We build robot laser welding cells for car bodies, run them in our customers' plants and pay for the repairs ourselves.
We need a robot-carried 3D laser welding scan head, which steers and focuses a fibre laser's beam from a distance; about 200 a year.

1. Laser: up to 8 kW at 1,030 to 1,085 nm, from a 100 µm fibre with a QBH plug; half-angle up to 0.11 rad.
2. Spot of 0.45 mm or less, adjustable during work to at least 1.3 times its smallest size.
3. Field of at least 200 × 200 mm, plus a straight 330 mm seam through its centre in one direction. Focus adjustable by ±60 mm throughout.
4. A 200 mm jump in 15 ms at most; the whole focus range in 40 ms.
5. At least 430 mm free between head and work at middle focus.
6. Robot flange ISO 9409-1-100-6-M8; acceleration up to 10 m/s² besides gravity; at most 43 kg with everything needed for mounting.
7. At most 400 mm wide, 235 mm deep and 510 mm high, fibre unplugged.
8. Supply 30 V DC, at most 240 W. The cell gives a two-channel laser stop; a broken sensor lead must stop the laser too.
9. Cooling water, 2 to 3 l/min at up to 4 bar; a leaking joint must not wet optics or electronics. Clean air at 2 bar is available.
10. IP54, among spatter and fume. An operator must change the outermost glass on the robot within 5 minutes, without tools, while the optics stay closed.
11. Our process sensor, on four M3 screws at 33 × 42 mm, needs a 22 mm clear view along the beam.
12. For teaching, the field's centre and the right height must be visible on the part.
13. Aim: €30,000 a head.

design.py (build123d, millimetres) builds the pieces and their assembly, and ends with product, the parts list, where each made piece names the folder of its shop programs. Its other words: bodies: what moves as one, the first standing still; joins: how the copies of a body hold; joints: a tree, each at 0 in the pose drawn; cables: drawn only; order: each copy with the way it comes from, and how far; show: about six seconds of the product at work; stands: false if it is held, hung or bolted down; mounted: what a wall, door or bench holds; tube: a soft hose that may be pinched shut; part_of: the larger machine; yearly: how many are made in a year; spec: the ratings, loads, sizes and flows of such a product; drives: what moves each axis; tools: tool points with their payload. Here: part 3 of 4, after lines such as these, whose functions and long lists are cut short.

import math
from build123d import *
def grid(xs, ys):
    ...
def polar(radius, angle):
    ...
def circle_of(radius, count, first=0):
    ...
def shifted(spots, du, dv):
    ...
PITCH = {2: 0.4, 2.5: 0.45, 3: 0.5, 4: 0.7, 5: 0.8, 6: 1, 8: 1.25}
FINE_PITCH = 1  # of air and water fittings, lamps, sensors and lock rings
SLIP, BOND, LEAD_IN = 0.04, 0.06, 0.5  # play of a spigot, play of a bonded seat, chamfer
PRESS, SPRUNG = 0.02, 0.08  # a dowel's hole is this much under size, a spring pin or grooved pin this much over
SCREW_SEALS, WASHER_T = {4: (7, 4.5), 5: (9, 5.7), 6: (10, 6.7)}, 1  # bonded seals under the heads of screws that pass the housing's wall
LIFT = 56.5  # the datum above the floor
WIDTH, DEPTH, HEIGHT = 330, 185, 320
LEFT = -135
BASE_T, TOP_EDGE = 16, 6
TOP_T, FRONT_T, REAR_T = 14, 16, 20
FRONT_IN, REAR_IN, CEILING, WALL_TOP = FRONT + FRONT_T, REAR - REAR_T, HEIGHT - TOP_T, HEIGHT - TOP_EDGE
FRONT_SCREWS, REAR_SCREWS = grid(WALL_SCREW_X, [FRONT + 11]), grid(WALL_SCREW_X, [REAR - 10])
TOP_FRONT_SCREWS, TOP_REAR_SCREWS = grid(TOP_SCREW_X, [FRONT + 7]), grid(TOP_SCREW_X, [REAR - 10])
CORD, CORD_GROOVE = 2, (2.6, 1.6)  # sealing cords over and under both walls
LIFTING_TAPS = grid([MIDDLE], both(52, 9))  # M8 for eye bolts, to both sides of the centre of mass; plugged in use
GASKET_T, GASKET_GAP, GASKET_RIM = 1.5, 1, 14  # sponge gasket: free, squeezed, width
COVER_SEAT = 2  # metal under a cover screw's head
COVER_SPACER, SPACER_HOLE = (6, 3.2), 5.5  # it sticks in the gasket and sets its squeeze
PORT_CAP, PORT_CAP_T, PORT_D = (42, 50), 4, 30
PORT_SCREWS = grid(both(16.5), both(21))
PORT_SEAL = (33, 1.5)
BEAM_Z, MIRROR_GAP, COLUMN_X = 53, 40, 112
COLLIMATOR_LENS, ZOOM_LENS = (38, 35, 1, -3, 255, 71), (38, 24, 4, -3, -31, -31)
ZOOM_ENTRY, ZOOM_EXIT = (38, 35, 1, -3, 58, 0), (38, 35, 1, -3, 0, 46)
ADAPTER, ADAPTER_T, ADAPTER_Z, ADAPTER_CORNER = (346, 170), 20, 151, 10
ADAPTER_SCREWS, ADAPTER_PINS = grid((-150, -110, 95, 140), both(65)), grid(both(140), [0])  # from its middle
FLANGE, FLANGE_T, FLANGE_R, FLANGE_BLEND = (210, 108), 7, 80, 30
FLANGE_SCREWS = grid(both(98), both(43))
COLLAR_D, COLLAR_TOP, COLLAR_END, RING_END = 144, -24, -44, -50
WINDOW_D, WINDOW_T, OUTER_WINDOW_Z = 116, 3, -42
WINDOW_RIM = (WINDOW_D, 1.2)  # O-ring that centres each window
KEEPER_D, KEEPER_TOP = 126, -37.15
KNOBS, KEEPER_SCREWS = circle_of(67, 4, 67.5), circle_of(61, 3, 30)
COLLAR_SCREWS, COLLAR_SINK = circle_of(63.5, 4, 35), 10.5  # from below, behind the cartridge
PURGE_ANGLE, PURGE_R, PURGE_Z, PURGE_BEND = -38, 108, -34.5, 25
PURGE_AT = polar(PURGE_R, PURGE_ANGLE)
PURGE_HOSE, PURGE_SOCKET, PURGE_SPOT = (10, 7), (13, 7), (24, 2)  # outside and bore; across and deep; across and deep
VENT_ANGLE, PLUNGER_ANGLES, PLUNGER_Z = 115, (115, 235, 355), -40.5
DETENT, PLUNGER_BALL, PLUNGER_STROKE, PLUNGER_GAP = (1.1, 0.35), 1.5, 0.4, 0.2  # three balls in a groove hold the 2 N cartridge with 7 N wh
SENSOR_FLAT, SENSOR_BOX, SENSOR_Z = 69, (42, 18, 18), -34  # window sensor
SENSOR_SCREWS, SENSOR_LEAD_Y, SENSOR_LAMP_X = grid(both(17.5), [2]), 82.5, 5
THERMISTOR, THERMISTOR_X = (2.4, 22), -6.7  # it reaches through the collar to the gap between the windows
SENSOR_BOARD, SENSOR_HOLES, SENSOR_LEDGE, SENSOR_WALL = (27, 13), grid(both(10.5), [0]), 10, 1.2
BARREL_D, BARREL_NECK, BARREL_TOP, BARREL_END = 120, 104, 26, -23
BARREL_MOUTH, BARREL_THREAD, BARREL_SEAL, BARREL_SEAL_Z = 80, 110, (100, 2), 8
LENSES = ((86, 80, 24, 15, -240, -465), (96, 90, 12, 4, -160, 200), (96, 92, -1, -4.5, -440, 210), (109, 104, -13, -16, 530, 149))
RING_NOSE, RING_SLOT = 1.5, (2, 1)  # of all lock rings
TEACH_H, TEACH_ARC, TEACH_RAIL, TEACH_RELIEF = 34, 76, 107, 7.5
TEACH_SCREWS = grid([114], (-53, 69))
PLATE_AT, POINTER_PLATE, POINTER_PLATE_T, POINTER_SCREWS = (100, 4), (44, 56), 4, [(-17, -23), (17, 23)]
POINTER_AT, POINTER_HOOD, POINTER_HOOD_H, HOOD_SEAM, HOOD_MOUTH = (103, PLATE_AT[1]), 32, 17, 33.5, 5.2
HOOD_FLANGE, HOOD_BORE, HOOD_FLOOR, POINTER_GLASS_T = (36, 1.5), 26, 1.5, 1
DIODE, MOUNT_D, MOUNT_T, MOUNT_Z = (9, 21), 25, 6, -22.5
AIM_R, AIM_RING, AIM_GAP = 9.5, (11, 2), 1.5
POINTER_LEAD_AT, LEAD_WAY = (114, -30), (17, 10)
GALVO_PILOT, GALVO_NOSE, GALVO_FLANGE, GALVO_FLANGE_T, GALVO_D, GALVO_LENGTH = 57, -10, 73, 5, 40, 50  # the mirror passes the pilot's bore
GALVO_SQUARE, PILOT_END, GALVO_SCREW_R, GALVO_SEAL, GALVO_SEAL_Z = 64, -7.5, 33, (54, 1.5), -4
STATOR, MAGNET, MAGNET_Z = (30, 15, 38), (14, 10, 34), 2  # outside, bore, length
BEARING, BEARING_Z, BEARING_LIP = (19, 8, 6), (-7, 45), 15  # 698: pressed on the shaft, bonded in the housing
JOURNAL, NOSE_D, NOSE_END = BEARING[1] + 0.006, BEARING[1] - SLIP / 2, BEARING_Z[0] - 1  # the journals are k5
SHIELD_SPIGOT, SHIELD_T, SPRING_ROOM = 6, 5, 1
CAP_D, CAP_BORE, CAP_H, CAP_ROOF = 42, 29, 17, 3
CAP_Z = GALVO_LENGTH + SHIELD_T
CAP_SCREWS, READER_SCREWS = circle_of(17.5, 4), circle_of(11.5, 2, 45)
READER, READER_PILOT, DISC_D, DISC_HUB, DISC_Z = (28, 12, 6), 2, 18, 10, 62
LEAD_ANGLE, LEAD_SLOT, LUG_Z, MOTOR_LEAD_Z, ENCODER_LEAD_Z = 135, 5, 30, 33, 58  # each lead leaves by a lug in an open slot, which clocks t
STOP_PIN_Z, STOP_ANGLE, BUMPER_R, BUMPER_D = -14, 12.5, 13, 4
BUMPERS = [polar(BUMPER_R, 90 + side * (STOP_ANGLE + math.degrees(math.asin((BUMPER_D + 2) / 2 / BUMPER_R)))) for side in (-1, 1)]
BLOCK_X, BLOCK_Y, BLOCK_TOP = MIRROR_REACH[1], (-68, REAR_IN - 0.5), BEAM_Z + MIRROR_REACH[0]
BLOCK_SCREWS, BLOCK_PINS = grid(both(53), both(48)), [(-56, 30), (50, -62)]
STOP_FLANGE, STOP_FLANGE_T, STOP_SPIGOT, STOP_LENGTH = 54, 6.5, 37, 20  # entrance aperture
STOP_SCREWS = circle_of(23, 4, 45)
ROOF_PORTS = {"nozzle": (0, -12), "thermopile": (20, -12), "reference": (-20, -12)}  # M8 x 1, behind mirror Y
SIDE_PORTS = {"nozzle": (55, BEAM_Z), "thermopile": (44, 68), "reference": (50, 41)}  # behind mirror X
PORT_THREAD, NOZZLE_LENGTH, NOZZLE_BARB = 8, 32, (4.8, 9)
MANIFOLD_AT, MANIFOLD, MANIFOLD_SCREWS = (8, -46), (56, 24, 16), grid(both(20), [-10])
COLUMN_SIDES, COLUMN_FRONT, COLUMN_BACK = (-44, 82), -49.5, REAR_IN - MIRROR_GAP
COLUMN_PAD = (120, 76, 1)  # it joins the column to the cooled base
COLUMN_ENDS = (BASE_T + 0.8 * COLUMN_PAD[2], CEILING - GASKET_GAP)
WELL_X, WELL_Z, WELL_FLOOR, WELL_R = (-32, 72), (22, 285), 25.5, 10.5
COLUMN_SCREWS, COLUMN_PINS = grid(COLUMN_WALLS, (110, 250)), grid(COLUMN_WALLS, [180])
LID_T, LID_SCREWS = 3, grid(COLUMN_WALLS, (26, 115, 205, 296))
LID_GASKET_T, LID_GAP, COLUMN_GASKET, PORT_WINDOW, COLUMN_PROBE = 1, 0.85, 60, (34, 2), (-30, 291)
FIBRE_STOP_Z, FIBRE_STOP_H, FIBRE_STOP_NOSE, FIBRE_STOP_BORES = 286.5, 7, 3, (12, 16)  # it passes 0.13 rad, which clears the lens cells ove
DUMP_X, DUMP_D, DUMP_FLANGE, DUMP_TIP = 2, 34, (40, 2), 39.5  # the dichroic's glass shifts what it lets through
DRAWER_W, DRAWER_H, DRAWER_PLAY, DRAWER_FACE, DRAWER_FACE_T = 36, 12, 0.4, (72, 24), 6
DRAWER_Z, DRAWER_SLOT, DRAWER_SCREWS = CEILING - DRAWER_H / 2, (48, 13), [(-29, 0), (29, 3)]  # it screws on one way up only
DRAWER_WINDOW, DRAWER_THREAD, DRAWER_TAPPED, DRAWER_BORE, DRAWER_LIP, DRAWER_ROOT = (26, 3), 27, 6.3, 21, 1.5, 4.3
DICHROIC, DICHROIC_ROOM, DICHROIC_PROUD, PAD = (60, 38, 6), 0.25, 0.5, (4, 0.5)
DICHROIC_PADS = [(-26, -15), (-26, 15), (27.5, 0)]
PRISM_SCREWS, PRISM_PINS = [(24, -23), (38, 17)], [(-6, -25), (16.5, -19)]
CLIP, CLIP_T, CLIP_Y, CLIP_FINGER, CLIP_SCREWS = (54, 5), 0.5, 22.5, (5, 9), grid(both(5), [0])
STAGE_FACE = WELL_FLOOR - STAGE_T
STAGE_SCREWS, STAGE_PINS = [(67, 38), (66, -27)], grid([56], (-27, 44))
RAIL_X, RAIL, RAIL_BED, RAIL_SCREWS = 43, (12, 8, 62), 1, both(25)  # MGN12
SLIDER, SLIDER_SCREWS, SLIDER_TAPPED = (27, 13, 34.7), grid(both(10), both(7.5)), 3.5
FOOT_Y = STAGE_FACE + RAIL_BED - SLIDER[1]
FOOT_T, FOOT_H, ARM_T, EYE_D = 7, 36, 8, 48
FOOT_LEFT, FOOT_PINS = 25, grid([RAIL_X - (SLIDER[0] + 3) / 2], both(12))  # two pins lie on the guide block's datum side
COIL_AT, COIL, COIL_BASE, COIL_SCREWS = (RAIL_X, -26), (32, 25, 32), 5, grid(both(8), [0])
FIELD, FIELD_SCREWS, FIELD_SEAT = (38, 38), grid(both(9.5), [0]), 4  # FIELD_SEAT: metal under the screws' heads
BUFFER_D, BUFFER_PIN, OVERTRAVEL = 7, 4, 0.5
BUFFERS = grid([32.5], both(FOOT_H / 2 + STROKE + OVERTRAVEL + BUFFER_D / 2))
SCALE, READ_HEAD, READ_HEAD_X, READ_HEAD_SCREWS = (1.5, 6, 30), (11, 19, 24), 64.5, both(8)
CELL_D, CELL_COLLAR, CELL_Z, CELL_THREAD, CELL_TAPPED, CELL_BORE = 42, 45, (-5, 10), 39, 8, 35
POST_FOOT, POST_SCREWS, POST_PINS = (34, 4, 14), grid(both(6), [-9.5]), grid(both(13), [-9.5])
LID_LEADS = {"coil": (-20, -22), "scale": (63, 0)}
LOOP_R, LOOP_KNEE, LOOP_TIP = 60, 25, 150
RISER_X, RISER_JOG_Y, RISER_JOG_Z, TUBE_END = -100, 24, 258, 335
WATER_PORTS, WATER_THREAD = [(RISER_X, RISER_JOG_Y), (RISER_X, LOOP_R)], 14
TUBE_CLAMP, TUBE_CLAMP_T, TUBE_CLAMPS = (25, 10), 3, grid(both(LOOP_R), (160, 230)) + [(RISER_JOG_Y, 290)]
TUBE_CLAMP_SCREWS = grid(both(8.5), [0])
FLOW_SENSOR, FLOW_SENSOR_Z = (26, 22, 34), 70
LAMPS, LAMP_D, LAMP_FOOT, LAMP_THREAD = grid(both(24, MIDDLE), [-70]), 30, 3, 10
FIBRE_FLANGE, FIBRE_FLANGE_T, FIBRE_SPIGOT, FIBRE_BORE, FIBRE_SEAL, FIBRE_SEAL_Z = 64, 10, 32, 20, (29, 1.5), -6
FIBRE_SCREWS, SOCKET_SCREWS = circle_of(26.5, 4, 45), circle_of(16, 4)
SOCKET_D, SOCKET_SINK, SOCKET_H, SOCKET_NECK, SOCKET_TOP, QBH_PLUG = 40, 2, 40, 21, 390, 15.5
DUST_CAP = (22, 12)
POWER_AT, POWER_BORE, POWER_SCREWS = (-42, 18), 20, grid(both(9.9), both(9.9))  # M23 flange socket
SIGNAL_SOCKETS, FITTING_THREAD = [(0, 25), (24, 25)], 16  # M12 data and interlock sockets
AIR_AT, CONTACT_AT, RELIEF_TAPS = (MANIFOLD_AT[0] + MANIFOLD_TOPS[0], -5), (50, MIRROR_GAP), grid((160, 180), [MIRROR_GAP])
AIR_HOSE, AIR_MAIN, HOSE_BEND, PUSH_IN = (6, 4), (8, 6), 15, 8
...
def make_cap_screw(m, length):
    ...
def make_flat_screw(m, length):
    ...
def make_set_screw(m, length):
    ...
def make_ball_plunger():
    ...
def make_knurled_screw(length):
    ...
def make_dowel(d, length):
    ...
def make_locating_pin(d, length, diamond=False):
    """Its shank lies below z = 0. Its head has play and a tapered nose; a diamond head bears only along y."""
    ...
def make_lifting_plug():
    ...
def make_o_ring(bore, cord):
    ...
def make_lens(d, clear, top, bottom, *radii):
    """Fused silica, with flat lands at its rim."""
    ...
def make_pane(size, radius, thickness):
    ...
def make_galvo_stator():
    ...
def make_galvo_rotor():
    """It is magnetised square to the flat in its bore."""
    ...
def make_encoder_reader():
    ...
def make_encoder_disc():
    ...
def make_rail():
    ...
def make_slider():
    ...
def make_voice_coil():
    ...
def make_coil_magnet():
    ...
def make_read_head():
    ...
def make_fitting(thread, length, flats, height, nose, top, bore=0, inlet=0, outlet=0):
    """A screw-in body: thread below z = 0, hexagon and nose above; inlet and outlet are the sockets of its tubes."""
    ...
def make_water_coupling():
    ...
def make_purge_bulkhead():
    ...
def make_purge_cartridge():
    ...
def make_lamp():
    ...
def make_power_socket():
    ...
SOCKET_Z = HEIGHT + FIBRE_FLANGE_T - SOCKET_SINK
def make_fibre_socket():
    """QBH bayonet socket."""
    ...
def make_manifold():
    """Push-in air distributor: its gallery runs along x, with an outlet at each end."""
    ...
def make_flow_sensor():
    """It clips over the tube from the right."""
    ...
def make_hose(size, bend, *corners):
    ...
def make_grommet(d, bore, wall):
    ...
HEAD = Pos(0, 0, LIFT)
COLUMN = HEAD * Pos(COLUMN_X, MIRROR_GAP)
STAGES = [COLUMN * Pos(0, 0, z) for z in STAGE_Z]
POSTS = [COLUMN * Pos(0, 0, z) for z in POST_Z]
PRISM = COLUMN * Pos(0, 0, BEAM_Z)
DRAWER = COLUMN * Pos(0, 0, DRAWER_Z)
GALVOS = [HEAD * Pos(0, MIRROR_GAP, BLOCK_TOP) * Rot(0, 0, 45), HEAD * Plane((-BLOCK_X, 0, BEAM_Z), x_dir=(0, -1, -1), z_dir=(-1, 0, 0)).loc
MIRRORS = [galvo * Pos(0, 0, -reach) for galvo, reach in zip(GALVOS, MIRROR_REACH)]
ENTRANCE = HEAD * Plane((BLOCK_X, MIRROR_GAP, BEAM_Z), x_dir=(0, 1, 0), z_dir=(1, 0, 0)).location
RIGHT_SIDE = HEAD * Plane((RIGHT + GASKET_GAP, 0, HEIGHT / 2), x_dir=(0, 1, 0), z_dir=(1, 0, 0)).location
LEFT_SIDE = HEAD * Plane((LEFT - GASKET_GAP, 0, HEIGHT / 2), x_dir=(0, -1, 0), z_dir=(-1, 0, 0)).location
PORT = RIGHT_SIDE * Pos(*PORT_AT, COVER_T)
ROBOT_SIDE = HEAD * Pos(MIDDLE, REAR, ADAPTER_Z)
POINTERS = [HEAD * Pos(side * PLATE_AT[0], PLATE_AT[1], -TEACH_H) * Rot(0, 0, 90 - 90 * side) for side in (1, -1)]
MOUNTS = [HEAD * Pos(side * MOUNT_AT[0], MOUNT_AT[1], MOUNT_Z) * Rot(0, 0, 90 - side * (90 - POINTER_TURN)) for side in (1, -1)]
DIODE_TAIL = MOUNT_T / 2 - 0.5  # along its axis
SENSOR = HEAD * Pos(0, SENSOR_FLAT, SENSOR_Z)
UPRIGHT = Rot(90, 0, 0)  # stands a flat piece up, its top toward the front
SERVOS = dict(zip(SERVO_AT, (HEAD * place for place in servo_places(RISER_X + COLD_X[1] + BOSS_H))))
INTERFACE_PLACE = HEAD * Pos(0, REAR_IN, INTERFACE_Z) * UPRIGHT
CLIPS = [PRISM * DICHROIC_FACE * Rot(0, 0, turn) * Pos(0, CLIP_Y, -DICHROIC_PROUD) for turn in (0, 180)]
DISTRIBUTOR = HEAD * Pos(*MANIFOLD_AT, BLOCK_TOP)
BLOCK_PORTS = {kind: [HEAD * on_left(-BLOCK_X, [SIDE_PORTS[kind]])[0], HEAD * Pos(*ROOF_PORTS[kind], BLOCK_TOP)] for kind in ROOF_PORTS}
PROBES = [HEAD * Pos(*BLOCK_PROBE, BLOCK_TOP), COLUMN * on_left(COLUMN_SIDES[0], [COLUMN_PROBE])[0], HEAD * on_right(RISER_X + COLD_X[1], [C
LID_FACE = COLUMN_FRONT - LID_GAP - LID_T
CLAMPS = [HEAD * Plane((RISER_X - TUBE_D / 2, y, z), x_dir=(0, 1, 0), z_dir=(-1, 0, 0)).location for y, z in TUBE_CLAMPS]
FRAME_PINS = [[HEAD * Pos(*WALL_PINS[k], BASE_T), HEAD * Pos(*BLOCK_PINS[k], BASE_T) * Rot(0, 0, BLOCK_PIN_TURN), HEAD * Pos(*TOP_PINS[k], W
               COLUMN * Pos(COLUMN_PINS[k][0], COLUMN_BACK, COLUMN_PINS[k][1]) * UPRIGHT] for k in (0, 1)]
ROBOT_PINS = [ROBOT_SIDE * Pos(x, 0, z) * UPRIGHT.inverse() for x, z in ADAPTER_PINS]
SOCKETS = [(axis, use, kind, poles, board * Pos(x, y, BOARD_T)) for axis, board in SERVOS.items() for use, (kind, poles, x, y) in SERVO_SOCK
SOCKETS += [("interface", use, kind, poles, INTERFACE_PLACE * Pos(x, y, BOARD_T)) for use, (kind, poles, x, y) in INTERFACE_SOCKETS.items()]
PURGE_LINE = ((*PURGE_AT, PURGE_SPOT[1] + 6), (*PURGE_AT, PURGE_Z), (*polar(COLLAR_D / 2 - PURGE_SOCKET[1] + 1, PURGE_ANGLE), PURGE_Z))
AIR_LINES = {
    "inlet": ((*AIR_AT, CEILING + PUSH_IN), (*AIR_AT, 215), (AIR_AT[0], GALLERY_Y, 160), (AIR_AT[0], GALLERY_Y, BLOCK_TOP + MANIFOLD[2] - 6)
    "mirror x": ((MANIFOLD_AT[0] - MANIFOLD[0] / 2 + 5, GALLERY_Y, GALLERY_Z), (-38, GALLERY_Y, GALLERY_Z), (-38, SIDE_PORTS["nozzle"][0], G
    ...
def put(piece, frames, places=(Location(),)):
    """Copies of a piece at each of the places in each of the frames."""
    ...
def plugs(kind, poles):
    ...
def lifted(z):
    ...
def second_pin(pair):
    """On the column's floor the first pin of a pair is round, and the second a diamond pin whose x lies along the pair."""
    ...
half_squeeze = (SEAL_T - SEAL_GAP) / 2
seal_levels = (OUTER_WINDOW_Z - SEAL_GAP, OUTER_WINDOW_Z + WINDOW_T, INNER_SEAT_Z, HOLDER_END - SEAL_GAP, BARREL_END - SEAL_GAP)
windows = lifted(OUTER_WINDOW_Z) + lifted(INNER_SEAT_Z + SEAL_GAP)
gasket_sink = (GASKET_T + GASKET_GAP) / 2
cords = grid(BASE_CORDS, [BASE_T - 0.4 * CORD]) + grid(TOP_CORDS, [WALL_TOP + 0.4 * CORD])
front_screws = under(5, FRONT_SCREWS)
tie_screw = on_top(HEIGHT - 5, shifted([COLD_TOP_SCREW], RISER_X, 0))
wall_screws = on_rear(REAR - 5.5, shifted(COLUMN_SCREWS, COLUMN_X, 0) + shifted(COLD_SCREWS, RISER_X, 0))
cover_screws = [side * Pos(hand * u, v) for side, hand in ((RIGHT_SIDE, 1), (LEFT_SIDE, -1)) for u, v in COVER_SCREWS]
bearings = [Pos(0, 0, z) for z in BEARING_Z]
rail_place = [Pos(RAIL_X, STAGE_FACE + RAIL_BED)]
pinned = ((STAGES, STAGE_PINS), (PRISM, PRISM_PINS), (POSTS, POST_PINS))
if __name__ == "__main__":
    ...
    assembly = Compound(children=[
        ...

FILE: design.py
        HEAD * Pos(0, 0, CEILING) * make_top_plate(),  # Top plate-1
        RIGHT_SIDE * make_right_cover(),  # Right cover-1
        LEFT_SIDE * make_left_cover(),  # Left cover-1
        *put(make_side_gasket(), RIGHT_SIDE, [Pos(0, 0, -gasket_sink), Pos(0, 0, -gasket_sink - WIDTH - GASKET_GAP)]),  # Side gasket
        PORT * make_port_cap(),  # Port cap-1
        PORT * Pos(0, 0, 0.4 * PORT_SEAL[1]) * make_o_ring(*PORT_SEAL),  # Port seal-1
        *put(make_sleeve(CORD, 0, WIDTH), HEAD, on_right(LEFT, cords)),  # Sealing cord
        ROBOT_SIDE * make_adapter_plate(),  # Adapter plate-1
        *put(make_cap_screw(6, 20), HEAD, under(7, REAR_SCREWS)),  # Rear wall screw
        *put(make_cap_screw(4, 20), HEAD, front_screws),  # Front cover screw
        *put(make_flat_screw(4, 16), HEAD, on_top(HEIGHT, TOP_REAR_SCREWS + TOP_FRONT_SCREWS)),  # Top screw
        *put(make_cap_screw(4, 16), HEAD, tie_screw),  # Tie screw
        *put(make_sleeve(*SCREW_SEALS[4], WASHER_T), HEAD, sunk(front_screws + tie_screw, WASHER_T)),  # Small screw seal
        *put(make_sleeve(*SCREW_SEALS[5], WASHER_T), HEAD, sunk(wall_screws, WASHER_T)),  # Wall screw seal
        *put(make_sleeve(*SCREW_SEALS[6], WASHER_T), HEAD, sunk(under(7, REAR_SCREWS + BLOCK_SCREWS), WASHER_T)),  # Base screw seal
        *put(make_cap_screw(3, 10), cover_screws, lifted(COVER_SEAT)),  # Cover screw
        *put(make_sleeve(*COVER_SPACER, GASKET_GAP), cover_screws, lifted(-GASKET_GAP)),  # Cover spacer
        *put(make_cap_screw(3, 10), PORT, on_top(PORT_CAP_T, PORT_SCREWS)),  # Port screw
        *put(make_cap_screw(8, 20), ROBOT_SIDE, on_rear(ADAPTER_T - 12, ADAPTER_SCREWS)),  # Adapter screw
        ROBOT_PINS[0] * make_locating_pin(8, 12),  # Adapter dowel-1
        ROBOT_PINS[1] * make_locating_pin(8, 12, diamond=True),  # Adapter diamond pin-1
        *put(make_dowel(5, 16), FRAME_PINS[0], lifted(-8)),  # Frame dowel
        *put(make_locating_pin(5, 8, diamond=True), FRAME_PINS[1]),  # Frame diamond pin
        *put(make_lifting_plug(), HEAD, on_top(HEIGHT, LIFTING_TAPS)),  # Lifting plug

        HEAD * make_objective_holder(),  # Objective holder-1
        HEAD * make_purge_collar(),  # Purge collar-1
        HEAD * make_window_ring(),  # Window ring-1
        HEAD * make_window_keeper(),  # Window keeper-1
        *put(make_sleeve(WINDOW_D, 0, WINDOW_T), HEAD, windows),  # Exit window
        *put(make_o_ring(*WINDOW_RIM), HEAD * Pos(0, 0, WINDOW_T / 2), windows),  # Window rim ring
        *put(make_window_seal(), HEAD, [Pos(0, 0, z - half_squeeze) for z in seal_levels]),  # Window seal
        *put(make_knurled_screw(12), HEAD, under(RING_END, KNOBS)),  # Window knob
        *put(make_cap_screw(2, 8), HEAD, under(RING_END + 2.2, KEEPER_SCREWS)),  # Keeper screw
        *put(make_cap_screw(3, 16), HEAD, under(COLLAR_END + COLLAR_SINK, COLLAR_SCREWS)),  # Collar screw
        *put(make_flat_screw(4, 16), HEAD, under(-FLANGE_T, FLANGE_SCREWS)),  # Holder screw
        *put(make_ball_plunger(), HEAD, [on_rim((KEEPER_D - 0.2) / 2 + PLUNGER_GAP + 8, angle, PLUNGER_Z)[0] for angle in PLUNGER_ANGLES]),  # Ball plunger
        HEAD * make_objective_barrel(),  # Objective barrel-1
        HEAD * Pos(0, 0, BARREL_SEAL_Z) * make_o_ring(*BARREL_SEAL),  # Barrel seal-1
        HEAD * make_lens(*LENSES[0]),  # First lens-1
        HEAD * make_lens(*LENSES[1]),  # Second lens-1
        HEAD * make_lens(*LENSES[2]),  # Third lens-1
        HEAD * make_lens(*LENSES[3]),  # Fourth lens-1
        HEAD * Pos(0, 0, LENSES[1][2]) * make_upper_spacer(),  # Upper spacer-1
        HEAD * Pos(0, 0, LENSES[2][2]) * make_middle_spacer(),  # Middle spacer-1
        HEAD * Pos(0, 0, LENSES[3][2]) * make_lower_spacer(),  # Lower spacer-1
        HEAD * Pos(0, 0, LENSES[3][3]) * Rot(180, 0, 0) * make_objective_ring(),  # Objective ring-1
        SENSOR * make_sensor_box(),  # Sensor box-1
        SENSOR * Pos(0, SENSOR_LEDGE) * UPRIGHT * make_sensor_board(),  # Sensor board-1
        SENSOR * Pos(THERMISTOR_X, SENSOR_LEDGE - BOARD_T) * UPRIGHT * make_dowel(*THERMISTOR),  # Window thermistor-1
        *put(make_cap_screw(2, 6), SENSOR, on_front(SENSOR_LEDGE - BOARD_T, SENSOR_HOLES)),  # Sensor board screw
        *put(make_cap_screw(2.5, 20), SENSOR, on_rear(SENSOR_BOX[1] - 3, SENSOR_SCREWS)),  # Sensor box screw

        *put(make_grommet(BOX_HOLE, THICK_LEAD, 3), SENSOR, on_top(SENSOR_BOX[2] / 2, [(0, SENSOR_LEAD_Y - SENSOR_FLAT)])),  # Sensor grommet
        HEAD * make_right_teaching_block(),  # Right teaching block-1
        HEAD * make_left_teaching_block(),  # Left teaching block-1
        *put(make_cap_screw(5, 30), HEAD, under(12 - TEACH_H, [(side * x, y) for side in (1, -1) for x, y in TEACH_SCREWS])),  # Teaching screw
        *put(make_hood_plate(), POINTERS),  # Hood plate
        *put(make_pointer_hood(), POINTERS, on_top(0, [HOOD_AT])),  # Pointer hood
        *put(make_sleeve(HOOD_BORE - 1, 0, POINTER_GLASS_T), POINTERS, on_top(HOOD_FLOOR - POINTER_HOOD_H, [HOOD_AT])),  # Pointer glass
        *put(make_pointer_mount(), MOUNTS),  # Pointer mount
        *put(make_o_ring(*AIM_RING), MOUNTS, lifted((MOUNT_T + AIM_GAP) / 2)),  # Aiming ring
        *put(make_cap_screw(2.5, 12), MOUNTS, under(-MOUNT_T / 2, circle_of(AIM_R, 3))),  # Aiming screw
        *put(make_set_screw(3, 6), MOUNTS, on_rim((DIODE[0] - BOND) / 2 + 6, 90, 0)),  # Diode set screw
        *put(make_sleeve(DIODE[0] - BOND, 0, DIODE[1]), MOUNTS, [DIODE_AXIS * Pos(0, 0, DIODE_TAIL - DIODE[1])]),  # Pointer diode
        *put(make_flat_screw(3, 10), POINTERS, under(0, POINTER_SCREWS)),  # Hood screw

        HEAD * Pos(0, 0, BASE_T) * make_scanner_block(),  # Scanner block-1
        *put(make_cap_screw(6, 20), HEAD, under(7, BLOCK_SCREWS)),  # Block screw
        ENTRANCE * make_aperture(),  # Aperture-1
        *put(make_cap_screw(3, 10), ENTRANCE, on_top(STOP_FLANGE_T - 3.5, STOP_SCREWS)),  # Aperture screw
        *put(make_air_nozzle(), BLOCK_PORTS["nozzle"]),  # Air nozzle
        *put(make_fitting(PORT_THREAD, 20, 10, 3, 8, 10), BLOCK_PORTS["thermopile"]),  # Mirror thermopile
        *put(make_fitting(PORT_THREAD, 20, 10, 3, 8, 10), BLOCK_PORTS["reference"]),  # Reference sensor
        *put(make_fitting(4, 6, 7, 4, 4, 8), PROBES),  # Temperature probe
        *put(make_fitting(3, 4, 5.5, 3, 3, 6), ENTRANCE, APERTURE_PROBE),  # Aperture probe
        *put(make_galvo_housing(), GALVOS),  # Galvo housing
        *put(make_o_ring(*GALVO_SEAL), GALVOS, lifted(GALVO_SEAL_Z)),  # Galvo seal
        *put(make_galvo_stator(), GALVOS),  # Galvo stator
        *put(make_galvo_rotor(), GALVOS, lifted(MAGNET_Z)),  # Galvo rotor
        *put(make_galvo_shaft(), GALVOS),  # Galvo shaft
        *put(make_sleeve(11.5, *BEARING[1:], 0.3), GALVOS, bearings),  # Bearing inner ring
        *put(make_sleeve(BEARING[0], 12, BEARING[2], 0.3), GALVOS, bearings),  # Bearing outer ring
        *put(make_sleeve(BEARING[0] - 0.4, BEARING_LIP, SPRING_ROOM), GALVOS, lifted(BEARING_Z[1] + BEARING[2])),  # Wave spring
        *put(make_end_shield(), GALVOS, lifted(GALVO_LENGTH)),  # End shield
        *put(make_encoder_reader(), GALVOS, lifted(CAP_Z)),  # Encoder reader
        *put(make_encoder_disc(), GALVOS, lifted(DISC_Z)),  # Encoder disc
        *put(make_cap_screw(2, 8), GALVOS, on_top(CAP_Z + READER[2] - 2, READER_SCREWS)),  # Reader screw
        *put(make_galvo_cap(), GALVOS, lifted(CAP_Z)),  # Galvo cap
        *put(make_cap_screw(2.5, 25), GALVOS, on_top(CAP_Z + CAP_H - 3, CAP_SCREWS)),  # Galvo cap screw
        *put(make_turned((0, -5), (2 + SPRUNG, -5, 0.2), (2 + SPRUNG, 0), (BUMPER_D, 0), (BUMPER_D, 7), (0, 7)), GALVOS, under(GALVO_NOSE, BUMPERS)),  # Stop bumper
        *put(make_mirror_holder(), GALVOS),  # Mirror holder
        *put(make_dowel(2 + SPRUNG, 30), GALVOS, on_rear(-15, [(0, STOP_PIN_Z)])),  # Stop pin
        *put(make_set_screw(3, 4), GALVOS, on_rim(NOSE_D / 2 + 4, 0, STOP_PIN_Z)),  # Holder set screw
        MIRRORS[0] * make_scan_mirror(0),  # Mirror X-1
        MIRRORS[1] * make_scan_mirror(1),  # Mirror Y-1
        *put(make_cap_screw(3, 12), GALVOS, on_top(GALVO_FLANGE_T, circle_of(GALVO_SCREW_R, 4))),  # Galvo screw

        COLUMN * make_collimator_housing(),  # Collimator housing-1
        *put(make_cap_screw(5, 25), HEAD, wall_screws[:len(COLUMN_SCREWS)]),  # Column screw
        COLUMN * Pos(0, 0, FIBRE_STOP_Z) * make_fibre_stop(),  # Fibre stop-1
        COLUMN * Pos(DUMP_X, 0, COLUMN_ENDS[0]) * make_beam_dump(),  # Beam dump-1
        COLUMN * Pos(middle(COLUMN_SIDES), middle((COLUMN_FRONT, COLUMN_BACK)), BASE_T) * make_pane(COLUMN_PAD[:2], 2, COLUMN_PAD[2]),  # Column pad-1
        COLUMN * Pos(0, 0, CEILING - gasket_sink) * make_column_gasket(),  # Column gasket-1
        *put(make_sleeve(PORT_WINDOW[0] - 0.2, 0, PORT_WINDOW[1]), COLUMN, on_right(COLUMN_SIDES[1] - PORT_WINDOW[1], [(0, BEAM_Z)])),  # Port window
        COLUMN * Pos(0, COLUMN_FRONT + (LID_GASKET_T - LID_GAP) / 2) * UPRIGHT * make_lid_gasket(),  # Lid gasket-1
        COLUMN * Pos(0, COLUMN_FRONT - LID_GAP) * UPRIGHT * make_collimator_lid(),  # Collimator lid-1
        *put(make_cap_screw(3, 10), COLUMN, on_front(LID_FACE, LID_SCREWS)),  # Lid screw
        *put(make_grommet(LEAD_HOLE, THICK_LEAD, 5), COLUMN, on_front(LID_FACE, LID_HOLES)),  # Grommet
        *put(make_grommet(LEAD_HOLE, THICK_LEAD, 5), HEAD, on_top(HEIGHT, [CONTACT_AT])),  # Grommet
        *put(make_grommet(BASE_HOLE, THIN_LEAD, 5), HEAD, under(0, POINTER_LEADS)),  # Small grommet
        *put(make_grommet(BASE_HOLE, THICK_LEAD, 5), HEAD, under(0, [(0, BASE_LEAD_Y)])),  # Base grommet
        PRISM * make_dichroic_mount(),  # Dichroic mount-1
        PRISM * DICHROIC_FACE * Pos(0, 0, -DICHROIC[2]) * make_pane(DICHROIC[:2], 3, DICHROIC[2]),  # Dichroic mirror-1
        *put(make_sleeve(PAD[0], 0, PAD[1]), PRISM * DICHROIC_FACE, on_top(-DICHROIC[2] - PAD[1], DICHROIC_PADS)),  # Dichroic pad
        *put(make_dichroic_clip(), CLIPS),  # Dichroic clip
        *put(make_cap_screw(2, 5), CLIPS, on_top(CLIP_T, CLIP_SCREWS)),  # Clip screw
        *put(make_cap_screw(4, 45), PRISM, on_front(12 - WELL_FLOOR, PRISM_SCREWS)),  # Prism screw
        *[pin for seats, pair in pinned for pin in put(make_dowel(3, 12), seats, on_front(COLUMN_BACK - 0.5, pair[:1]))],  # Column dowel
        *[pin for seats, pair in pinned for pin in put(make_locating_pin(3, 5, diamond=True), seats, second_pin(pair))],  # Column diamond pin
        *put(make_stage_bracket(), STAGES),  # Stage bracket
        *put(make_cap_screw(4, 16), STAGES, on_front(STAGE_FACE, STAGE_SCREWS)),  # Bracket screw
        *put(make_rail(), STAGES, rail_place),  # Guide rail
        *put(make_slider(), STAGES, rail_place),  # Guide block
        *put(make_cap_screw(3, 10), STAGES, on_front(STAGE_FACE + RAIL_BED - RAIL[1] + 4.5, grid([RAIL_X], RAIL_SCREWS))),  # Rail screw
        *put(make_lens_carriage(), STAGES),  # Lens carriage
        *put(make_dowel(3, 12), STAGES, on_top(SHELF_Z - 4, [COIL_AT]) + on_top(-ARM_T / 2, [COIL_AT]) + on_rear(FOOT_Y - FOOT_T, FOOT_PINS)),  # Stage dowel
        *put(make_cap_screw(3, 10), STAGES, on_front(FOOT_Y - FOOT_T, shifted(SLIDER_SCREWS, RAIL_X, 0))),  # Carriage screw
        *put(make_lens_post(), POSTS),  # Lens post
        *put(make_cap_screw(3, 10), POSTS, on_front(WELL_FLOOR - POST_FOOT[1], POST_SCREWS)),  # Post screw
        *put(make_lens_cell(), STAGES + POSTS),  # Lens cell
        STAGES[0] * make_lens(*COLLIMATOR_LENS),  # Collimator lens-1
        STAGES[1] * make_lens(*ZOOM_LENS),  # Zoom lens-1
        POSTS[0] * make_lens(*ZOOM_ENTRY),  # Zoom entry lens-1
        POSTS[1] * make_lens(*ZOOM_EXIT),  # Zoom exit lens-1
        *put(make_cell_ring(), [cell * Pos(0, 0, lens[2]) for cell, lens in zip(STAGES + POSTS, (COLLIMATOR_LENS, ZOOM_LENS, ZOOM_ENTRY, ZOOM_EXIT))]),  # Cell ring
        *put(make_voice_coil(), STAGES, on_top(ARM_T / 2, [COIL_AT])),  # Voice coil
        *put(make_coil_magnet(), STAGES, on_top(SHELF_Z, [COIL_AT])),  # Coil magnet
        *put(make_cap_screw(3, 12), STAGES, under(-ARM_T / 2, shifted(COIL_SCREWS, *COIL_AT))),  # Coil screw
        *put(make_cap_screw(4, 10), STAGES, on_top(SHELF_Z + FIELD_SEAT, shifted(FIELD_SCREWS, *COIL_AT))),  # Magnet screw
        *put(make_turned((0, -9), (BUFFER_PIN + SPRUNG, -9, 0.4), (BUFFER_PIN + SPRUNG, 0), (BUFFER_D, 0), (BUFFER_D, 18, 0.5), (0, 18)), STAGES, on_front(STAGE_FACE, BUFFERS)),  # Stage buffer
        *put(make_pane(SCALE[:2], 0.2, SCALE[2]), STAGES, [Pos(RAIL_X + (SLIDER[0] + SCALE[0]) / 2, FOOT_Y - FOOT_T / 2, -SCALE[2] / 2)]),  # Glass scale
        *put(make_read_head(), STAGES, [Pos(READ_HEAD_X, STAGE_FACE)]),  # Read head
        *put(make_cap_screw(2.5, 25), STAGES, on_front(STAGE_FACE - READ_HEAD[1], grid([READ_HEAD_X], READ_HEAD_SCREWS))),  # Read head screw
        DRAWER * make_window_drawer(),  # Window drawer-1
        DRAWER * Pos(0, 0, DRAWER_GLASS_Z) * make_sleeve(DRAWER_WINDOW[0] - 0.2, 0, DRAWER_WINDOW[1]),  # Collimator window-1
        DRAWER * Pos(0, 0, DRAWER_GLASS_Z + DRAWER_WINDOW[1]) * make_drawer_ring(),  # Drawer ring-1
        DRAWER * Pos(0, DRAWER_OUT - GASKET_GAP + gasket_sink) * UPRIGHT * make_drawer_gasket(),  # Drawer gasket-1
        *put(make_knurled_screw(12), DRAWER, on_rear(DRAWER_OUT + DRAWER_FACE_T, DRAWER_SCREWS)),  # Drawer knob
        COLUMN * Pos(0, 0, HEIGHT) * make_fibre_flange(),  # Fibre flange-1
        COLUMN * Pos(0, 0, HEIGHT + FIBRE_SEAL_Z) * make_o_ring(*FIBRE_SEAL),  # Fibre seal-1
        *put(make_cap_screw(4, 12), COLUMN, on_top(HEIGHT + FIBRE_FLANGE_T - 5, FIBRE_SCREWS)),  # Fibre flange screw
        COLUMN * Pos(0, 0, SOCKET_Z) * make_fibre_socket(),  # Fibre socket-1
        *put(make_cap_screw(3, 40), COLUMN, on_top(SOCKET_Z + SOCKET_H - 4.5, SOCKET_SCREWS)),  # Fibre socket screw
        COLUMN * Pos(0, 0, SOCKET_TOP) * make_turned((0, -14), (QBH_PLUG, -14, 1), (QBH_PLUG, 0), (DUST_CAP[0], 0), (*DUST_CAP, 1), (0, DUST_CAP[1])),  # Dust cap-1

        HEAD * make_cooling_tube(),  # Cooling tube-1
        HEAD * Pos(RISER_X, 0) * make_cold_plate(),  # Cold plate-1
        *put(make_cap_screw(5, 25), HEAD, wall_screws[len(COLUMN_SCREWS):]),  # Cold plate screw
        *put(make_tube_clamp(), CLAMPS),  # Tube clamp
        *put(make_cap_screw(3, 10), CLAMPS, on_top(TUBE_CLAMP_T, TUBE_CLAMP_SCREWS)),  # Tube clamp screw
        *put(make_water_coupling(), HEAD, on_top(HEIGHT, WATER_PORTS)),  # Water coupling
        HEAD * Pos(RISER_X, -LOOP_R, FLOW_SENSOR_Z) * make_flow_sensor(),  # Flow sensor-1
        HEAD * Pos(*AIR_AT, HEIGHT) * make_fitting(FITTING_THREAD, TOP_T, 19, 5, 14, 16, AIR_THROTTLE, (AIR_MAIN[0], 12), (AIR_MAIN[0], PUSH_IN)),  # Air inlet-1
        HEAD * Pos(*BREATHER_AT, HEIGHT) * make_fitting(FITTING_THREAD, TOP_T, 19, 5, 17, 11, outlet=(11, TOP_T + 8)),  # Breather-1
        DISTRIBUTOR * make_manifold(),  # Air manifold-1
        *put(make_cap_screw(4, 25), DISTRIBUTOR, on_top(MANIFOLD[2], MANIFOLD_SCREWS)),  # Manifold screw
        HEAD * make_hose(AIR_MAIN, 30, *AIR_LINES["inlet"]),  # Inlet hose-1
        HEAD * make_hose(AIR_HOSE, HOSE_BEND, *AIR_LINES["mirror x"]),  # Mirror X hose-1
        HEAD * make_hose(AIR_HOSE, HOSE_BEND, *AIR_LINES["mirror y"]),  # Mirror Y hose-1
        HEAD * make_hose(AIR_HOSE, HOSE_BEND, *AIR_LINES["purge"]),  # Purge feed hose-1
        HEAD * make_hose(PURGE_HOSE, PURGE_BEND, *PURGE_LINE),  # Purge hose-1
        HEAD * under(PURGE_SPOT[1], [PURGE_AT])[0] * make_purge_bulkhead(),  # Purge bulkhead-1
        HEAD * on_rim(COLLAR_D / 2 - PURGE_SOCKET[1], PURGE_ANGLE, PURGE_Z)[0] * make_purge_cartridge(),  # Purge cartridge-1

        *put(make_servo_board(), list(SERVOS.values())),  # Servo board
        *put(make_pane(HEAT_PAD[:2], 2, HEAT_PAD[2]), list(SERVOS.values()), on_top(-HEAT_PAD[2], [BRIDGE_AT])),  # Thermal pad
        INTERFACE_PLACE * make_interface_board(),  # Interface board-1
        *put(make_cap_screw(3, 8), list(SERVOS.values()), on_top(BOARD_T, SERVO_HOLES)),  # Board screw
        *put(make_cap_screw(3, 8), INTERFACE_PLACE, on_top(BOARD_T, INTERFACE_HOLES)),  # Board screw
        *plugs("power", 2),  # Power plug
        *plugs("power", 4),  # Motor plug
        *plugs("power", 6),  # Link plug
        *plugs("signal", 2),  # Two-pole plug
        *plugs("signal", 3),  # Three-pole plug
        *plugs("signal", 4),  # Four-pole plug
        *plugs("signal", 6),  # Six-pole plug
        *plugs("signal", 8),  # Eight-pole plug
        *plugs("wide", 2),  # Wide two-pole plug
        *plugs("wide", 3),  # Wide three-pole plug
        *put(make_lamp(), HEAD, on_top(HEIGHT, LAMPS)),  # Signal lamp
        HEAD * Pos(*POWER_AT, HEIGHT) * make_power_socket(),  # Power socket-1
        *put(make_cap_screw(2.5, 8), HEAD, on_top(HEIGHT + 3, shifted(POWER_SCREWS, *POWER_AT))),  # Power socket screw
        HEAD * Pos(*SIGNAL_SOCKETS[0], HEIGHT) * make_fitting(FITTING_THREAD, TOP_T, 18, 4, 12, 16, inlet=(9, 10)),  # Data socket-1
        HEAD * Pos(*SIGNAL_SOCKETS[1], HEIGHT) * make_fitting(FITTING_THREAD, TOP_T, 18, 4, 12, 16, inlet=(9, 10)),  # Interlock socket-1
    ])


# ================================================================ product
AXES = ("mirror x", "mirror y", "focus", "zoom")
X, Y, Z = Vector(1, 0, 0), Vector(0, 1, 0), Vector(0, 0, 1)
ALUMINIUM, SATIN, BLACK, DARK = "aluminium 6061-T6", "aluminium", "black anodised aluminium", "#23252b anodised aluminium"
STAINLESS, BLACK_COPPER, GLASS = "stainless steel", "black nickel", {"finish": "clear", "material": "glass"}


def point(frame, x=0, y=0, z=0):
    return (frame * Pos(x, y, z)).position


def way(frame, direction):
    return point(frame, *direction) - frame.position


def numbers(vector):
    return [round(v, 3) for v in vector]


def made(name, finish=SATIN, material=ALUMINIUM, **more):
    return {name: {"folder": name.lower().replace(" ", "_"), "material": material, "finish": finish, **more}}


def bought(name, what, finish=STAINLESS, **more):
    return {name: {"bought": what, "finish": finish, **more}}


def thread(male, d, start, end, pitch=FINE_PITCH):
    return {"male": male, "d": d, "pitch": pitch, "from": numbers(start), "to": numbers(end)}


def stem(d, length, pitch=FINE_PITCH):
    return [thread(True, d, (0, 0, 0), (0, 0, -length), pitch)]


def tapped_at(places, m, depth, pitch=None):
    return [thread(False, m, point(p), point(p, 0, 0, -depth), pitch or PITCH[m]) for p in places]


def copies(name, count, group=0):
    """The copies of a piece that belong to one galvanometer, stage or other group."""
    return [f"{name}-{group * count + k + 1}" for k in range(count)]


def plug_of(board, use):
    kind = next(s[2:4] for s in SOCKETS if s[:2] == (board, use))
    return f"{PLUGS[kind]}-{[s[:2] for s in SOCKETS if s[2:4] == kind].index((board, use)) + 1}"


def step(names, direction=None, travel=40, **more):
    moves = {"from": numbers(direction), "travel": travel} if direction else {}
    return {"put": [names] if isinstance(names, str) else names, **moves, **more}


def galvo_steps(k):
    n, out, across = k + 1, way(GALVOS[k], Z), way(GALVOS[k], Y)
    front, rear = ([f"Bearing inner ring-{b}", f"Bearing outer ring-{b}"] for b in (2 * k + 1, 2 * k + 2))
    return {"group": f"galvo {n}", "steps": [
        step(f"Galvo housing-{n}"), step(copies("Stop bumper", 2, k), -out, 10), step(front, out, 65), step(f"Galvo stator-{n}", out, 55),
        {"group": f"rotor {n}", "steps": [step(f"Galvo shaft-{n}"), step(f"Galvo rotor-{n}", out, 70)]}, step(f"@rotor {n}", out, 75),
        step(rear, out, 25), step(f"Wave spring-{n}", out, 20), step(f"End shield-{n}", out, 25), step(f"Encoder reader-{n}", out, 15),
        step(copies("Reader screw", 2, k), out, 20), step(f"Encoder disc-{n}", out, 15), step(f"Galvo cap-{n}", out, 20), step(copies("Galvo cap screw", 4, k), out, 30),
        step(f"Galvo seal-{n}", -out, 15), step(f"Mirror holder-{n}", -out, 12), step(f"Stop pin-{n}", -across, 30),
        step(f"Holder set screw-{n}", way(GALVOS[k], X), 10), step(("Mirror X-1", "Mirror Y-1")[k], -out, 10)]}


def stage_steps(k):
    n, (magnet_pin, coil_pin, *datum_pins) = k + 1, copies("Stage dowel", 4, k)
    return {"group": f"stage {n}", "steps": [
        step(f"Stage bracket-{n}"), step([f"Guide rail-{n}", f"Guide block-{n}"], -Y, 70), step(copies("Rail screw", 2, k), -Y, 70), step(copies("Stage buffer", 2, k), -Y, 70),
        {"group": f"carriage {n}", "steps": [step(f"Lens carriage-{n}"), step(datum_pins, Y, 15), step(f"Lens cell-{n}", Z, 25), step(("Collimator lens-1", "Zoom lens-1")[k], Z, 25),
                                              step(f"Cell ring-{n}", Z, 20), step(f"Glass scale-{n}", X, 10)]},
        step(f"@carriage {n}", -Y, 70), step(copies("Carriage screw", 4, k), -Y, 60), step([f"Voice coil-{n}", f"Coil magnet-{n}"], -Y, 45), step(magnet_pin, Z, 20), step(coil_pin, -Z, 45),
        step(copies("Magnet screw", 2, k), Z, 20), step(copies("Coil screw", 2, k), -Z, 45), step(f"Read head-{n}", -Y, 65), step(copies("Read head screw", 2, k), -Y, 65)]}


def pointer_steps(k, side):
    n = k + 1
    return [
        step(f"{side} teaching block-1", -Z, 50), step(copies("Teaching screw", 2, k), -Z, 55),
        {"group": f"{side} pointer", "steps": [step(f"Pointer mount-{n}"), step(f"Pointer diode-{n}", -way(MOUNTS[k] * DIODE_AXIS, Z), 15),
                                               step(f"Diode set screw-{n}", way(MOUNTS[k], Y), 15), step(f"Aiming ring-{n}", Z, 10)]},
        step(f"@{side} pointer", -Z, 35), step(copies("Aiming screw", 3, k), -Z, 35),
        {"group": f"{side} hood", "steps": [step(f"Hood plate-{n}"), step(f"Pointer hood-{n}", Z, 25), step(f"Pointer glass-{n}", Z, 25)]},
        step(f"@{side} hood", -Z, 35), step(copies("Hood screw", 2, k), -Z, 35)]


def cover_steps(k, side, out):
    return [{"group": f"{side} side", "steps": [step(f"{side} cover-1"), step(f"Side gasket-{k + 1}", -out, 10), step(copies("Cover spacer", 5, k), -out, 10)]},
            step(f"@{side} side", out, 25), step(copies("Cover screw", 5, k), out, 25)]


def post_steps(k):
    lens = ("Zoom entry lens-1", "Zoom exit lens-1")[k]
    return {"group": f"post {k + 1}", "steps": [step(f"Lens post-{k + 1}"), *[step(name, Z, 25) for name in (f"Lens cell-{k + 3}", lens, f"Cell ring-{k + 3}")]]}


def board_steps(board, copy, out):
    return {"group": f"{board} board", "steps": [step(copy), step([plug_of(*s[:2]) for s in SOCKETS if s[0] == board], out, 10)]}


def lead(d, colour, *corners, first="frame"):
    """A cable along straight runs, with bends of five diameters at its corners, or what the runs allow."""
    corners = [Vector(c) for c in corners]
    runs = [b - a for a, b in zip(corners, corners[1:])]
    wanted = [0, *(5 * d * math.tan(math.radians(a.get_angle(b)) / 2) for a, b in zip(runs, runs[1:])), 0]
    room = [min(1, run.length / max(wanted[k] + wanted[k + 1], 0.01)) for k, run in enumerate(runs)]
    cut = [0, *(wanted[k] * min(room[k - 1], room[k]) for k in range(1, len(runs))), 0]
    through = []
    for k, run in enumerate(runs):
        heading = run.normalized()
        ends = [corners[k] + heading * cut[k], corners[k + 1] - heading * cut[k + 1]]
        through += [["frame", numbers(p), numbers(heading)] for p in (ends if (ends[1] - ends[0]).length > 0.5 else [ends[k > 0]])]
    through[0][0] = first
    return {"d": d, "finish": colour + " plastic", "through": through}


def plug_top(board, use):
    kind, place = next((s[2], s[4]) for s in SOCKETS if s[:2] == (board, use))
    return point(place, 0, 0, PLUG_HEIGHT[kind])


def head(x, y, z):
    return point(HEAD, x, y, z)


def link_lead(axis):
    start, end = plug_top("interface", axis), plug_top(axis, "link")
    return lead(5, "black", start, (start.X, end.Y, end.Z), end)


def sensor_lead(use, d, *corners, colour="grey", lane=40):
    """From a sensor, up or down to the height of its socket, and back into the interface board."""
    end = plug_top("interface", use)
    return lead(d, colour, *corners, (corners[-1].X, corners[-1].Y, end.Z), (end.X, lane, end.Z), end)


def galvo_leads(k):
    """Motor and encoder leads; those of mirror Y climb between the scanner block and the cold plate."""
    leads = []
    for use, d, colour, radius, z, lane in (("motor", 4, "red", GALVO_D / 2, MOTOR_LEAD_Z, -44), ("encoder", 3.5, "grey", CAP_D / 2, ENCODER_LEAD_Z, -50)):
        start, end = point(GALVOS[k], *polar(radius, LEAD_ANGLE), z), plug_top(AXES[k], use)
        corners = [start - X * 10, end + X * 11] if k == 0 else [Vector(start.X, start.Y, LIFT + 88), Vector(lane, end.Y, LIFT + 128), Vector(lane, end.Y, end.Z)]
        leads.append(lead(d, colour, start, *corners, end))
    return leads


def stage_leads(k):
    """The coil's lead hangs in a bow inside the column, and both leads cross the front bay to their servo board."""
    stage, (x, z), (head_x, _) = STAGES[k], LID_LEADS["coil"], LID_LEADS["scale"]
    start = point(stage, COIL_AT[0] - COIL[0] / 2, COIL_AT[1], (ARM_T + COIL_BASE) / 2)
    motor, encoder = plug_top(AXES[2 + k], "motor"), plug_top(AXES[2 + k], "encoder")
    bow = [point(stage, x, -31, 20), point(stage, x, -31, z)]
    coil_out, scale_out = point(stage, x, -92 - 6 * k, z), point(stage, head_x, -72 - 6 * k, 0)
    return [lead(THICK_LEAD, "red", start, *bow, coil_out, (40, coil_out.Y, motor.Z), (-30, coil_out.Y, motor.Z), (-42, motor.Y, motor.Z), motor, first=AXES[2 + k]),
            lead(THICK_LEAD, "grey", point(stage, head_x, STAGE_FACE - READ_HEAD[1]), scale_out, (100, scale_out.Y, scale_out.Z), (55, scale_out.Y, encoder.Z - 8 * k),
                 (-20, encoder.Y - 22 * k, encoder.Z - 8 * k), (-50, encoder.Y, encoder.Z), encoder)]


def pointer_lead(k, use, *corners):
    """Up through the teaching block, along its top and through the base."""
    side, low = (1, -1)[k], 1.5 - LEAD_WAY[1]
    start, (x, y) = point(MOUNTS[k] * DIODE_AXIS, 0, 0, DIODE_TAIL), POINTER_LEAD_AT
    return sensor_lead(use, THIN_LEAD, start, (start.X, start.Y, LIFT + low), head(side * x, y, low), head(side * x, y, -1.5), *corners)


PLUGS = {("power", 2): "Power plug", ("power", 4): "Motor plug", ("power", 6): "Link plug", ("wide", 2): "Wide two-pole plug", ("wide", 3): "Wide three-pole plug",
         ("signal", 2): "Two-pole plug", ("signal", 3): "Three-pole plug", ("signal", 4): "Four-pole plug", ("signal", 6): "Six-pole plug", ("signal", 8): "Eight-pole plug"}

CAP_SCREW_SIZES = {
    "Rear wall screw": "M6x20", "Front cover screw": "M4x20", "Cover screw": "M3x10", "Port screw": "M3x10", "Adapter screw": "M8x20", "Keeper screw": "M2x8",
    "Collar screw": "M3x16", "Sensor board screw": "M2x6", "Sensor box screw": "M2.5x20", "Teaching screw": "M5x30", "Block screw": "M6x20", "Aperture screw": "M3x10",
    "Reader screw": "M2x8", "Galvo cap screw": "M2.5x25", "Galvo screw": "M3x12", "Column screw": "M5x25", "Lid screw": "M3x10", "Clip screw": "M2x5",
    "Prism screw": "M4x45", "Bracket screw": "M4x16", "Rail screw": "M3x10", "Carriage screw": "M3x10", "Coil screw": "M3x12", "Magnet screw": "M4x10",
    "Read head screw": "M2.5x25", "Fibre flange screw": "M4x12", "Fibre socket screw": "M3x40", "Cold plate screw": "M5x25", "Manifold screw": "M4x25",
    "Board screw": "M3x8", "Tie screw": "M4x16", "Post screw": "M3x10", "Power socket screw": "M2.5x8", "Aiming screw": "M2.5x12", "Tube clamp screw": "M3x10"}
STANDARD_PARTS = {
    **{name: "ISO4762 " + size for name, size in CAP_SCREW_SIZES.items()},
    "Top screw": "ISO10642 M4x16", "Holder screw": "ISO10642 M4x16", "Hood screw": "ISO10642 M3x10", "Holder set screw": "ISO4026 M3x4",
    "Diode set screw": "ISO4026 M3x6", "Frame dowel": "ISO2338 5x16", "Column dowel": "ISO2338 3x12", "Stage dowel": "ISO2338 3x12",
    "Bearing inner ring": "BEARING 698", "Bearing outer ring": "BEARING 698"}
O_RINGS = {"Port seal": PORT_SEAL, "Barrel seal": BARREL_SEAL, "Galvo seal": GALVO_SEAL, "Fibre seal": FIBRE_SEAL, "Window rim ring": WINDOW_RIM, "Aiming ring": AIM_RING}
GALVO_MOTOR = "frameless limited-angle torque motor 30 x 38 with D bore and winding PTC, 24 mNm/A, 2.5 A, 10 A peak"
VOICE_COIL = "voice coil actuator 38 x 38 with winding PTC, stroke 16, 8 N/A, 2.5 A, 7.5 A peak"
GUIDE = "miniature linear guide MGN12C, preloaded, rail 62"
ROTARY_ENCODER, LINEAR_ENCODER = "absolute optical kit encoder 28, BiSS-C, 22 bit, 5 V", "absolute optical linear encoder, BiSS-C, 0.1 um, 5 V"
AIR_TUBE = {"material": "TPU", "flexible": True}


def ring_thread(ring):
    return [thread(True, ring[0], (0, 0, RING_NOSE), (0, 0, ring[2]))]


def moving_parts(k):
    n = k + 1
    rotor = [f"{name}-{n}" for name in ("Galvo shaft", "Galvo rotor", "Encoder disc", "Mirror holder", "Stop pin", "Holder set screw")]
    carriage = [f"{name}-{n}" for name in ("Lens carriage", "Guide block", "Lens cell", "Cell ring", "Voice coil", "Glass scale")]
    return {AXES[k]: [*rotor, *copies("Bearing inner ring", 2, k), ("Mirror X-1", "Mirror Y-1")[k]],
            AXES[2 + k]: [*carriage, *copies("Carriage screw", 4, k), *copies("Coil screw", 2, k), *copies("Stage dowel", 4, k)[1:], ("Collimator lens-1", "Zoom lens-1")[k]]}


product = {
    "name": "Robot-carried laser welding scan head",
    "yearly": 200,
    "part_of": "robot welding cell",
    "stands": False,
    "mounted": ["Adapter plate-1"],
    "pieces": {
        **made("Base plate"), **made("Rear wall"), **made("Front cover", "#d2cfca anodised aluminium"), **made("Top plate"), **made("Adapter plate"),
        **made("Right cover", DARK), **made("Left cover", DARK), **made("Port cap", DARK), **made("Label plate", "#d8d5d0 anodised aluminium", "aluminium 5052-H32"),
        **made("Side gasket", "black foam", "foam"), **made("Drawer gasket", "black foam", "foam"), **made("Window seal", "black foam", "foam"),
        **made("Objective holder"), **made("Purge collar"), **made("Window ring"), **made("Window keeper"), **made("Sensor box"),
        **made("Objective barrel", STAINLESS, "stainless steel 303", threads=tapped_at(under(BARREL_END, [(0, 0)]), BARREL_THREAD, OBJECTIVE_RING[2] - RING_NOSE, FINE_PITCH)),
        **made("Upper spacer", BLACK), **made("Middle spacer", BLACK), **made("Lower spacer", BLACK), **made("Objective ring", BLACK, threads=ring_thread(OBJECTIVE_RING)),
        **made("Right teaching block"), **made("Left teaching block"), **made("Pointer hood"),
        **made("Scanner block", BLACK, threads=tapped_at(on_top(BLOCK_TOP - BASE_T, [ROOF_PORTS["nozzle"]]) + on_left(-BLOCK_X, shifted([SIDE_PORTS["nozzle"]], 0, -BASE_T)), PORT_THREAD, 20, FINE_PITCH)),
        **made("Aperture", BLACK_COPPER, "copper"), **made("Air nozzle", threads=[thread(True, PORT_THREAD, (0, 0, -2), (0, 0, -NOZZLE_THREAD))]),
        **made("Galvo housing", STAINLESS, "stainless steel 303"), **made("Galvo shaft", STAINLESS, "stainless steel 303"), **made("End shield", STAINLESS, "stainless steel 303"),
        **made("Galvo cap", BLACK), **made("Mirror holder", "titanium", "titanium grade 2"),
        **made("Collimator housing", BLACK), **made("Collimator lid", BLACK, "aluminium 5052-H32"), **made("Dichroic mount", BLACK),
        **made("Dichroic clip", STAINLESS, "stainless spring steel 301", flexible=True), **made("Stage bracket"), **made("Lens carriage"), **made("Lens post"),
        **made("Lens cell", BLACK, threads=tapped_at(lifted(CELL_Z[1]), CELL_THREAD, CELL_TAPPED, FINE_PITCH)), **made("Cell ring", BLACK, threads=ring_thread(CELL_RING)),
        **made("Window drawer", threads=tapped_at(lifted((DRAWER_H - DRAWER_PLAY) / 2), DRAWER_THREAD, DRAWER_TAPPED, FINE_PITCH)), **made("Drawer ring", BLACK, threads=ring_thread(DRAWER_RING)),
        **made("Fibre flange", STAINLESS, "stainless steel 303"), **made("Cooling tube", STAINLESS, "stainless steel 316"), **made("Cold plate"),
        **made("Servo board", "green plastic", "FR4"), **made("Interface board", "green plastic", "FR4"), **made("Sensor board", "green plastic", "FR4"),
        **made("Hood plate"), **made("Pointer mount"), **made("Fibre stop", BLACK_COPPER, "copper"), **made("Beam dump", BLACK_COPPER, "copper"),
        **made("Lid gasket", "black rubber", "rubber EPDM"), **made("Column gasket", "black foam", "foam"), **made("Tube clamp", STAINLESS, "stainless steel 304"),
        **{name: {"bought": what, "finish": STAINLESS} for name, what in STANDARD_PARTS.items()},
        **{name: {"bought": "ORING %gx%g" % size, "material": "rubber FKM", "finish": "black rubber"} for name, size in O_RINGS.items()},
        **bought("Sealing cord", "FKM round cord 2 x 330", "black rubber", material="rubber FKM"),
        **{name: {"bought": f"self-centring bonded seal M{m}, stainless and FKM", "finish": STAINLESS, "grams": 0.05 * m} for name, m in zip(("Small screw seal", "Wall screw seal", "Base screw seal"), SCREW_SEALS)},
        **bought("Cover spacer", "stainless spacer washer 3.2 x 6 x 1", grams=0.2),
        **bought("Adapter dowel", "hardened locating pin 8, shank m6 x 12, head g6 x 12", grams=9),
        **bought("Adapter diamond pin", "hardened diamond locating pin 8, shank m6 x 12, head g6 x 12", grams=7),
        **bought("Frame diamond pin", "hardened diamond locating pin 5, shank m6 x 8, head g6 x 8", grams=2),
        **bought("Column diamond pin", "hardened diamond locating pin 3, shank m6 x 5, head g6 x 5", grams=0.5),
        **bought("Lifting plug", "button head sealing screw M8x12 with O-ring, stainless", grams=8, threads=stem(8, 12, PITCH[8])),
        **bought("Grommet", "slit cable grommet 16 x 3.5", "black rubber", material="rubber EPDM"),
        **bought("Base grommet", "slit cable grommet 12 x 3.5", "black rubber", material="rubber EPDM"),
        **bought("Small grommet", "slit cable grommet 12 x 2", "black rubber", material="rubber EPDM"),
        **bought("Sensor grommet", "ribbed cable grommet 6 x 3.5, short", "black rubber", material="rubber EPDM"),
        **bought("Stop pin", "spring pin ISO 8752 2 x 30, stainless", grams=0.5),
        **bought("Window knob", "knurled thumb screw M4x12, head 16, stainless", grams=7, threads=stem(4, 12, PITCH[4])),
        **bought("Drawer knob", "knurled thumb screw M4x12, head 16, stainless", grams=7, threads=stem(4, 12, PITCH[4])),
        **bought("Ball plunger", "spring ball plunger M3x8, ball 1.5, 3 to 4.5 N, stainless", grams=0.3, threads=stem(3, 8, PITCH[3])),
        **bought("Exit window", "fused silica protective window 116 x 3, coated for 1030-1085 nm", "clear #c9a8b4", material="glass", grams=70),
        **bought("First lens", "fused silica biconcave lens 86", **GLASS, grams=87), **bought("Second lens", "fused silica meniscus lens 96", **GLASS, grams=118),
        **bought("Third lens", "fused silica meniscus lens 96", **GLASS, grams=76), **bought("Fourth lens", "fused silica biconvex lens 109", **GLASS, grams=174),
        **bought("Collimator lens", "fused silica asphere 38, f 125", **GLASS, grams=13), **bought("Zoom lens", "fused silica biconcave asphere 38, f -34", **GLASS, grams=15),
        **bought("Zoom entry lens", "fused silica asphere 38, f 129", **GLASS, grams=13), **bought("Zoom exit lens", "fused silica asphere 38, f 102", **GLASS, grams=14),
        **bought("Collimator window", "fused silica protective window 26 x 3", **GLASS, grams=3.5),
        **bought("Port window", "fused silica window 34 x 2", **GLASS, grams=4), **bought("Pointer glass", "borosilicate cover glass 25 x 1", **GLASS, grams=1.1),
        **bought("Dichroic mirror", "dichroic mirror 60 x 38 x 6, fused silica, reflecting 1030-1085 nm at 45 degrees", **GLASS, grams=30),
        **bought("Dichroic pad", "polyimide pad 4 x 0.5, self-adhesive", "orange plastic", grams=0.01),
        **bought("Mirror X", "silicon carbide scan mirror 56 x 36, coated", "gold", material="silicon carbide", grams=13),
        **bought("Mirror Y", "silicon carbide scan mirror 56 x 66, coated", "gold", material="silicon carbide", grams=23),
        **bought("Galvo stator", GALVO_MOTOR, "copper", grams=140), **bought("Galvo rotor", GALVO_MOTOR, "nickel", grams=19),
        **bought("Wave spring", "bearing preload wave spring 18.6 x 15, free height 2, 20 N at 1", grams=0.3, material="stainless spring steel 301"),
        **bought("Encoder reader", ROTARY_ENCODER, "black plastic", grams=6), **bought("Encoder disc", ROTARY_ENCODER, "chrome", grams=2.5),
        **bought("Stop bumper", "grooved pin 2 x 12 with polyurethane sleeve 4", "orange plastic", grams=0.4),
        **bought("Guide rail", GUIDE, grams=40), **bought("Guide block", GUIDE, grams=34, threads=tapped_at(on_front(-SLIDER[1], SLIDER_SCREWS), 3, SLIDER_TAPPED)),
        **bought("Voice coil", VOICE_COIL, "copper", grams=55, threads=tapped_at(under(0, COIL_SCREWS), 3, COIL_BASE)),
        **bought("Coil magnet", VOICE_COIL, "nickel", grams=240, threads=tapped_at(on_top(0, FIELD_SCREWS), 4, 7.5)),
        **bought("Glass scale", LINEAR_ENCODER, "gold", grams=0.7), **bought("Read head", LINEAR_ENCODER, "black plastic", grams=9),
        **bought("Stage buffer", "hardened grooved pin 4 x 27 with polyurethane sleeve 7", "orange plastic", grams=3),
        **bought("Pointer diode", "cross-line laser diode module 9 x 21, 635 nm, 5 V 30 mA", "brass", grams=6),
        **bought("Mirror thermopile", "infrared thermopile sensor M8x1, 5 V, output 0.5 to 4.5 V", grams=9, threads=stem(PORT_THREAD, 20)),
        **bought("Reference sensor", "optical reference sensor M8x1, 5 V, output 0.5 to 4.5 V", "black plastic", grams=9, threads=stem(PORT_THREAD, 20)),
        **bought("Temperature probe", "screw-in NTC thermistor 10k, M4", "brass", grams=2, threads=stem(4, 6, PITCH[4])),
        **bought("Aperture probe", "screw-in NTC thermistor 10k, M3", "brass", grams=1, threads=stem(3, 4, PITCH[3])),
        **bought("Window thermistor", "leaded NTC thermistor 10k, black bead 2.4 on sleeved leads", "black plastic", grams=0.2),
        **bought("Flow sensor", "clamp-on water flow sensor for 8 mm tube, 0.5-5 l/min, 5 V, output 0.5 to 4.5 V", "black plastic", grams=45),
        **bought("Fibre socket", "QBH fibre bayonet socket with safety contacts", grams=330), **bought("Dust cap", "QBH dust plug", grams=60),
        **bought("Water coupling", "stainless 316 quick coupling, M14x1 body, with O-ring socket for 8 mm tube, weep hole and housing seal", material="stainless steel 316", grams=42, threads=stem(WATER_THREAD, 12)),
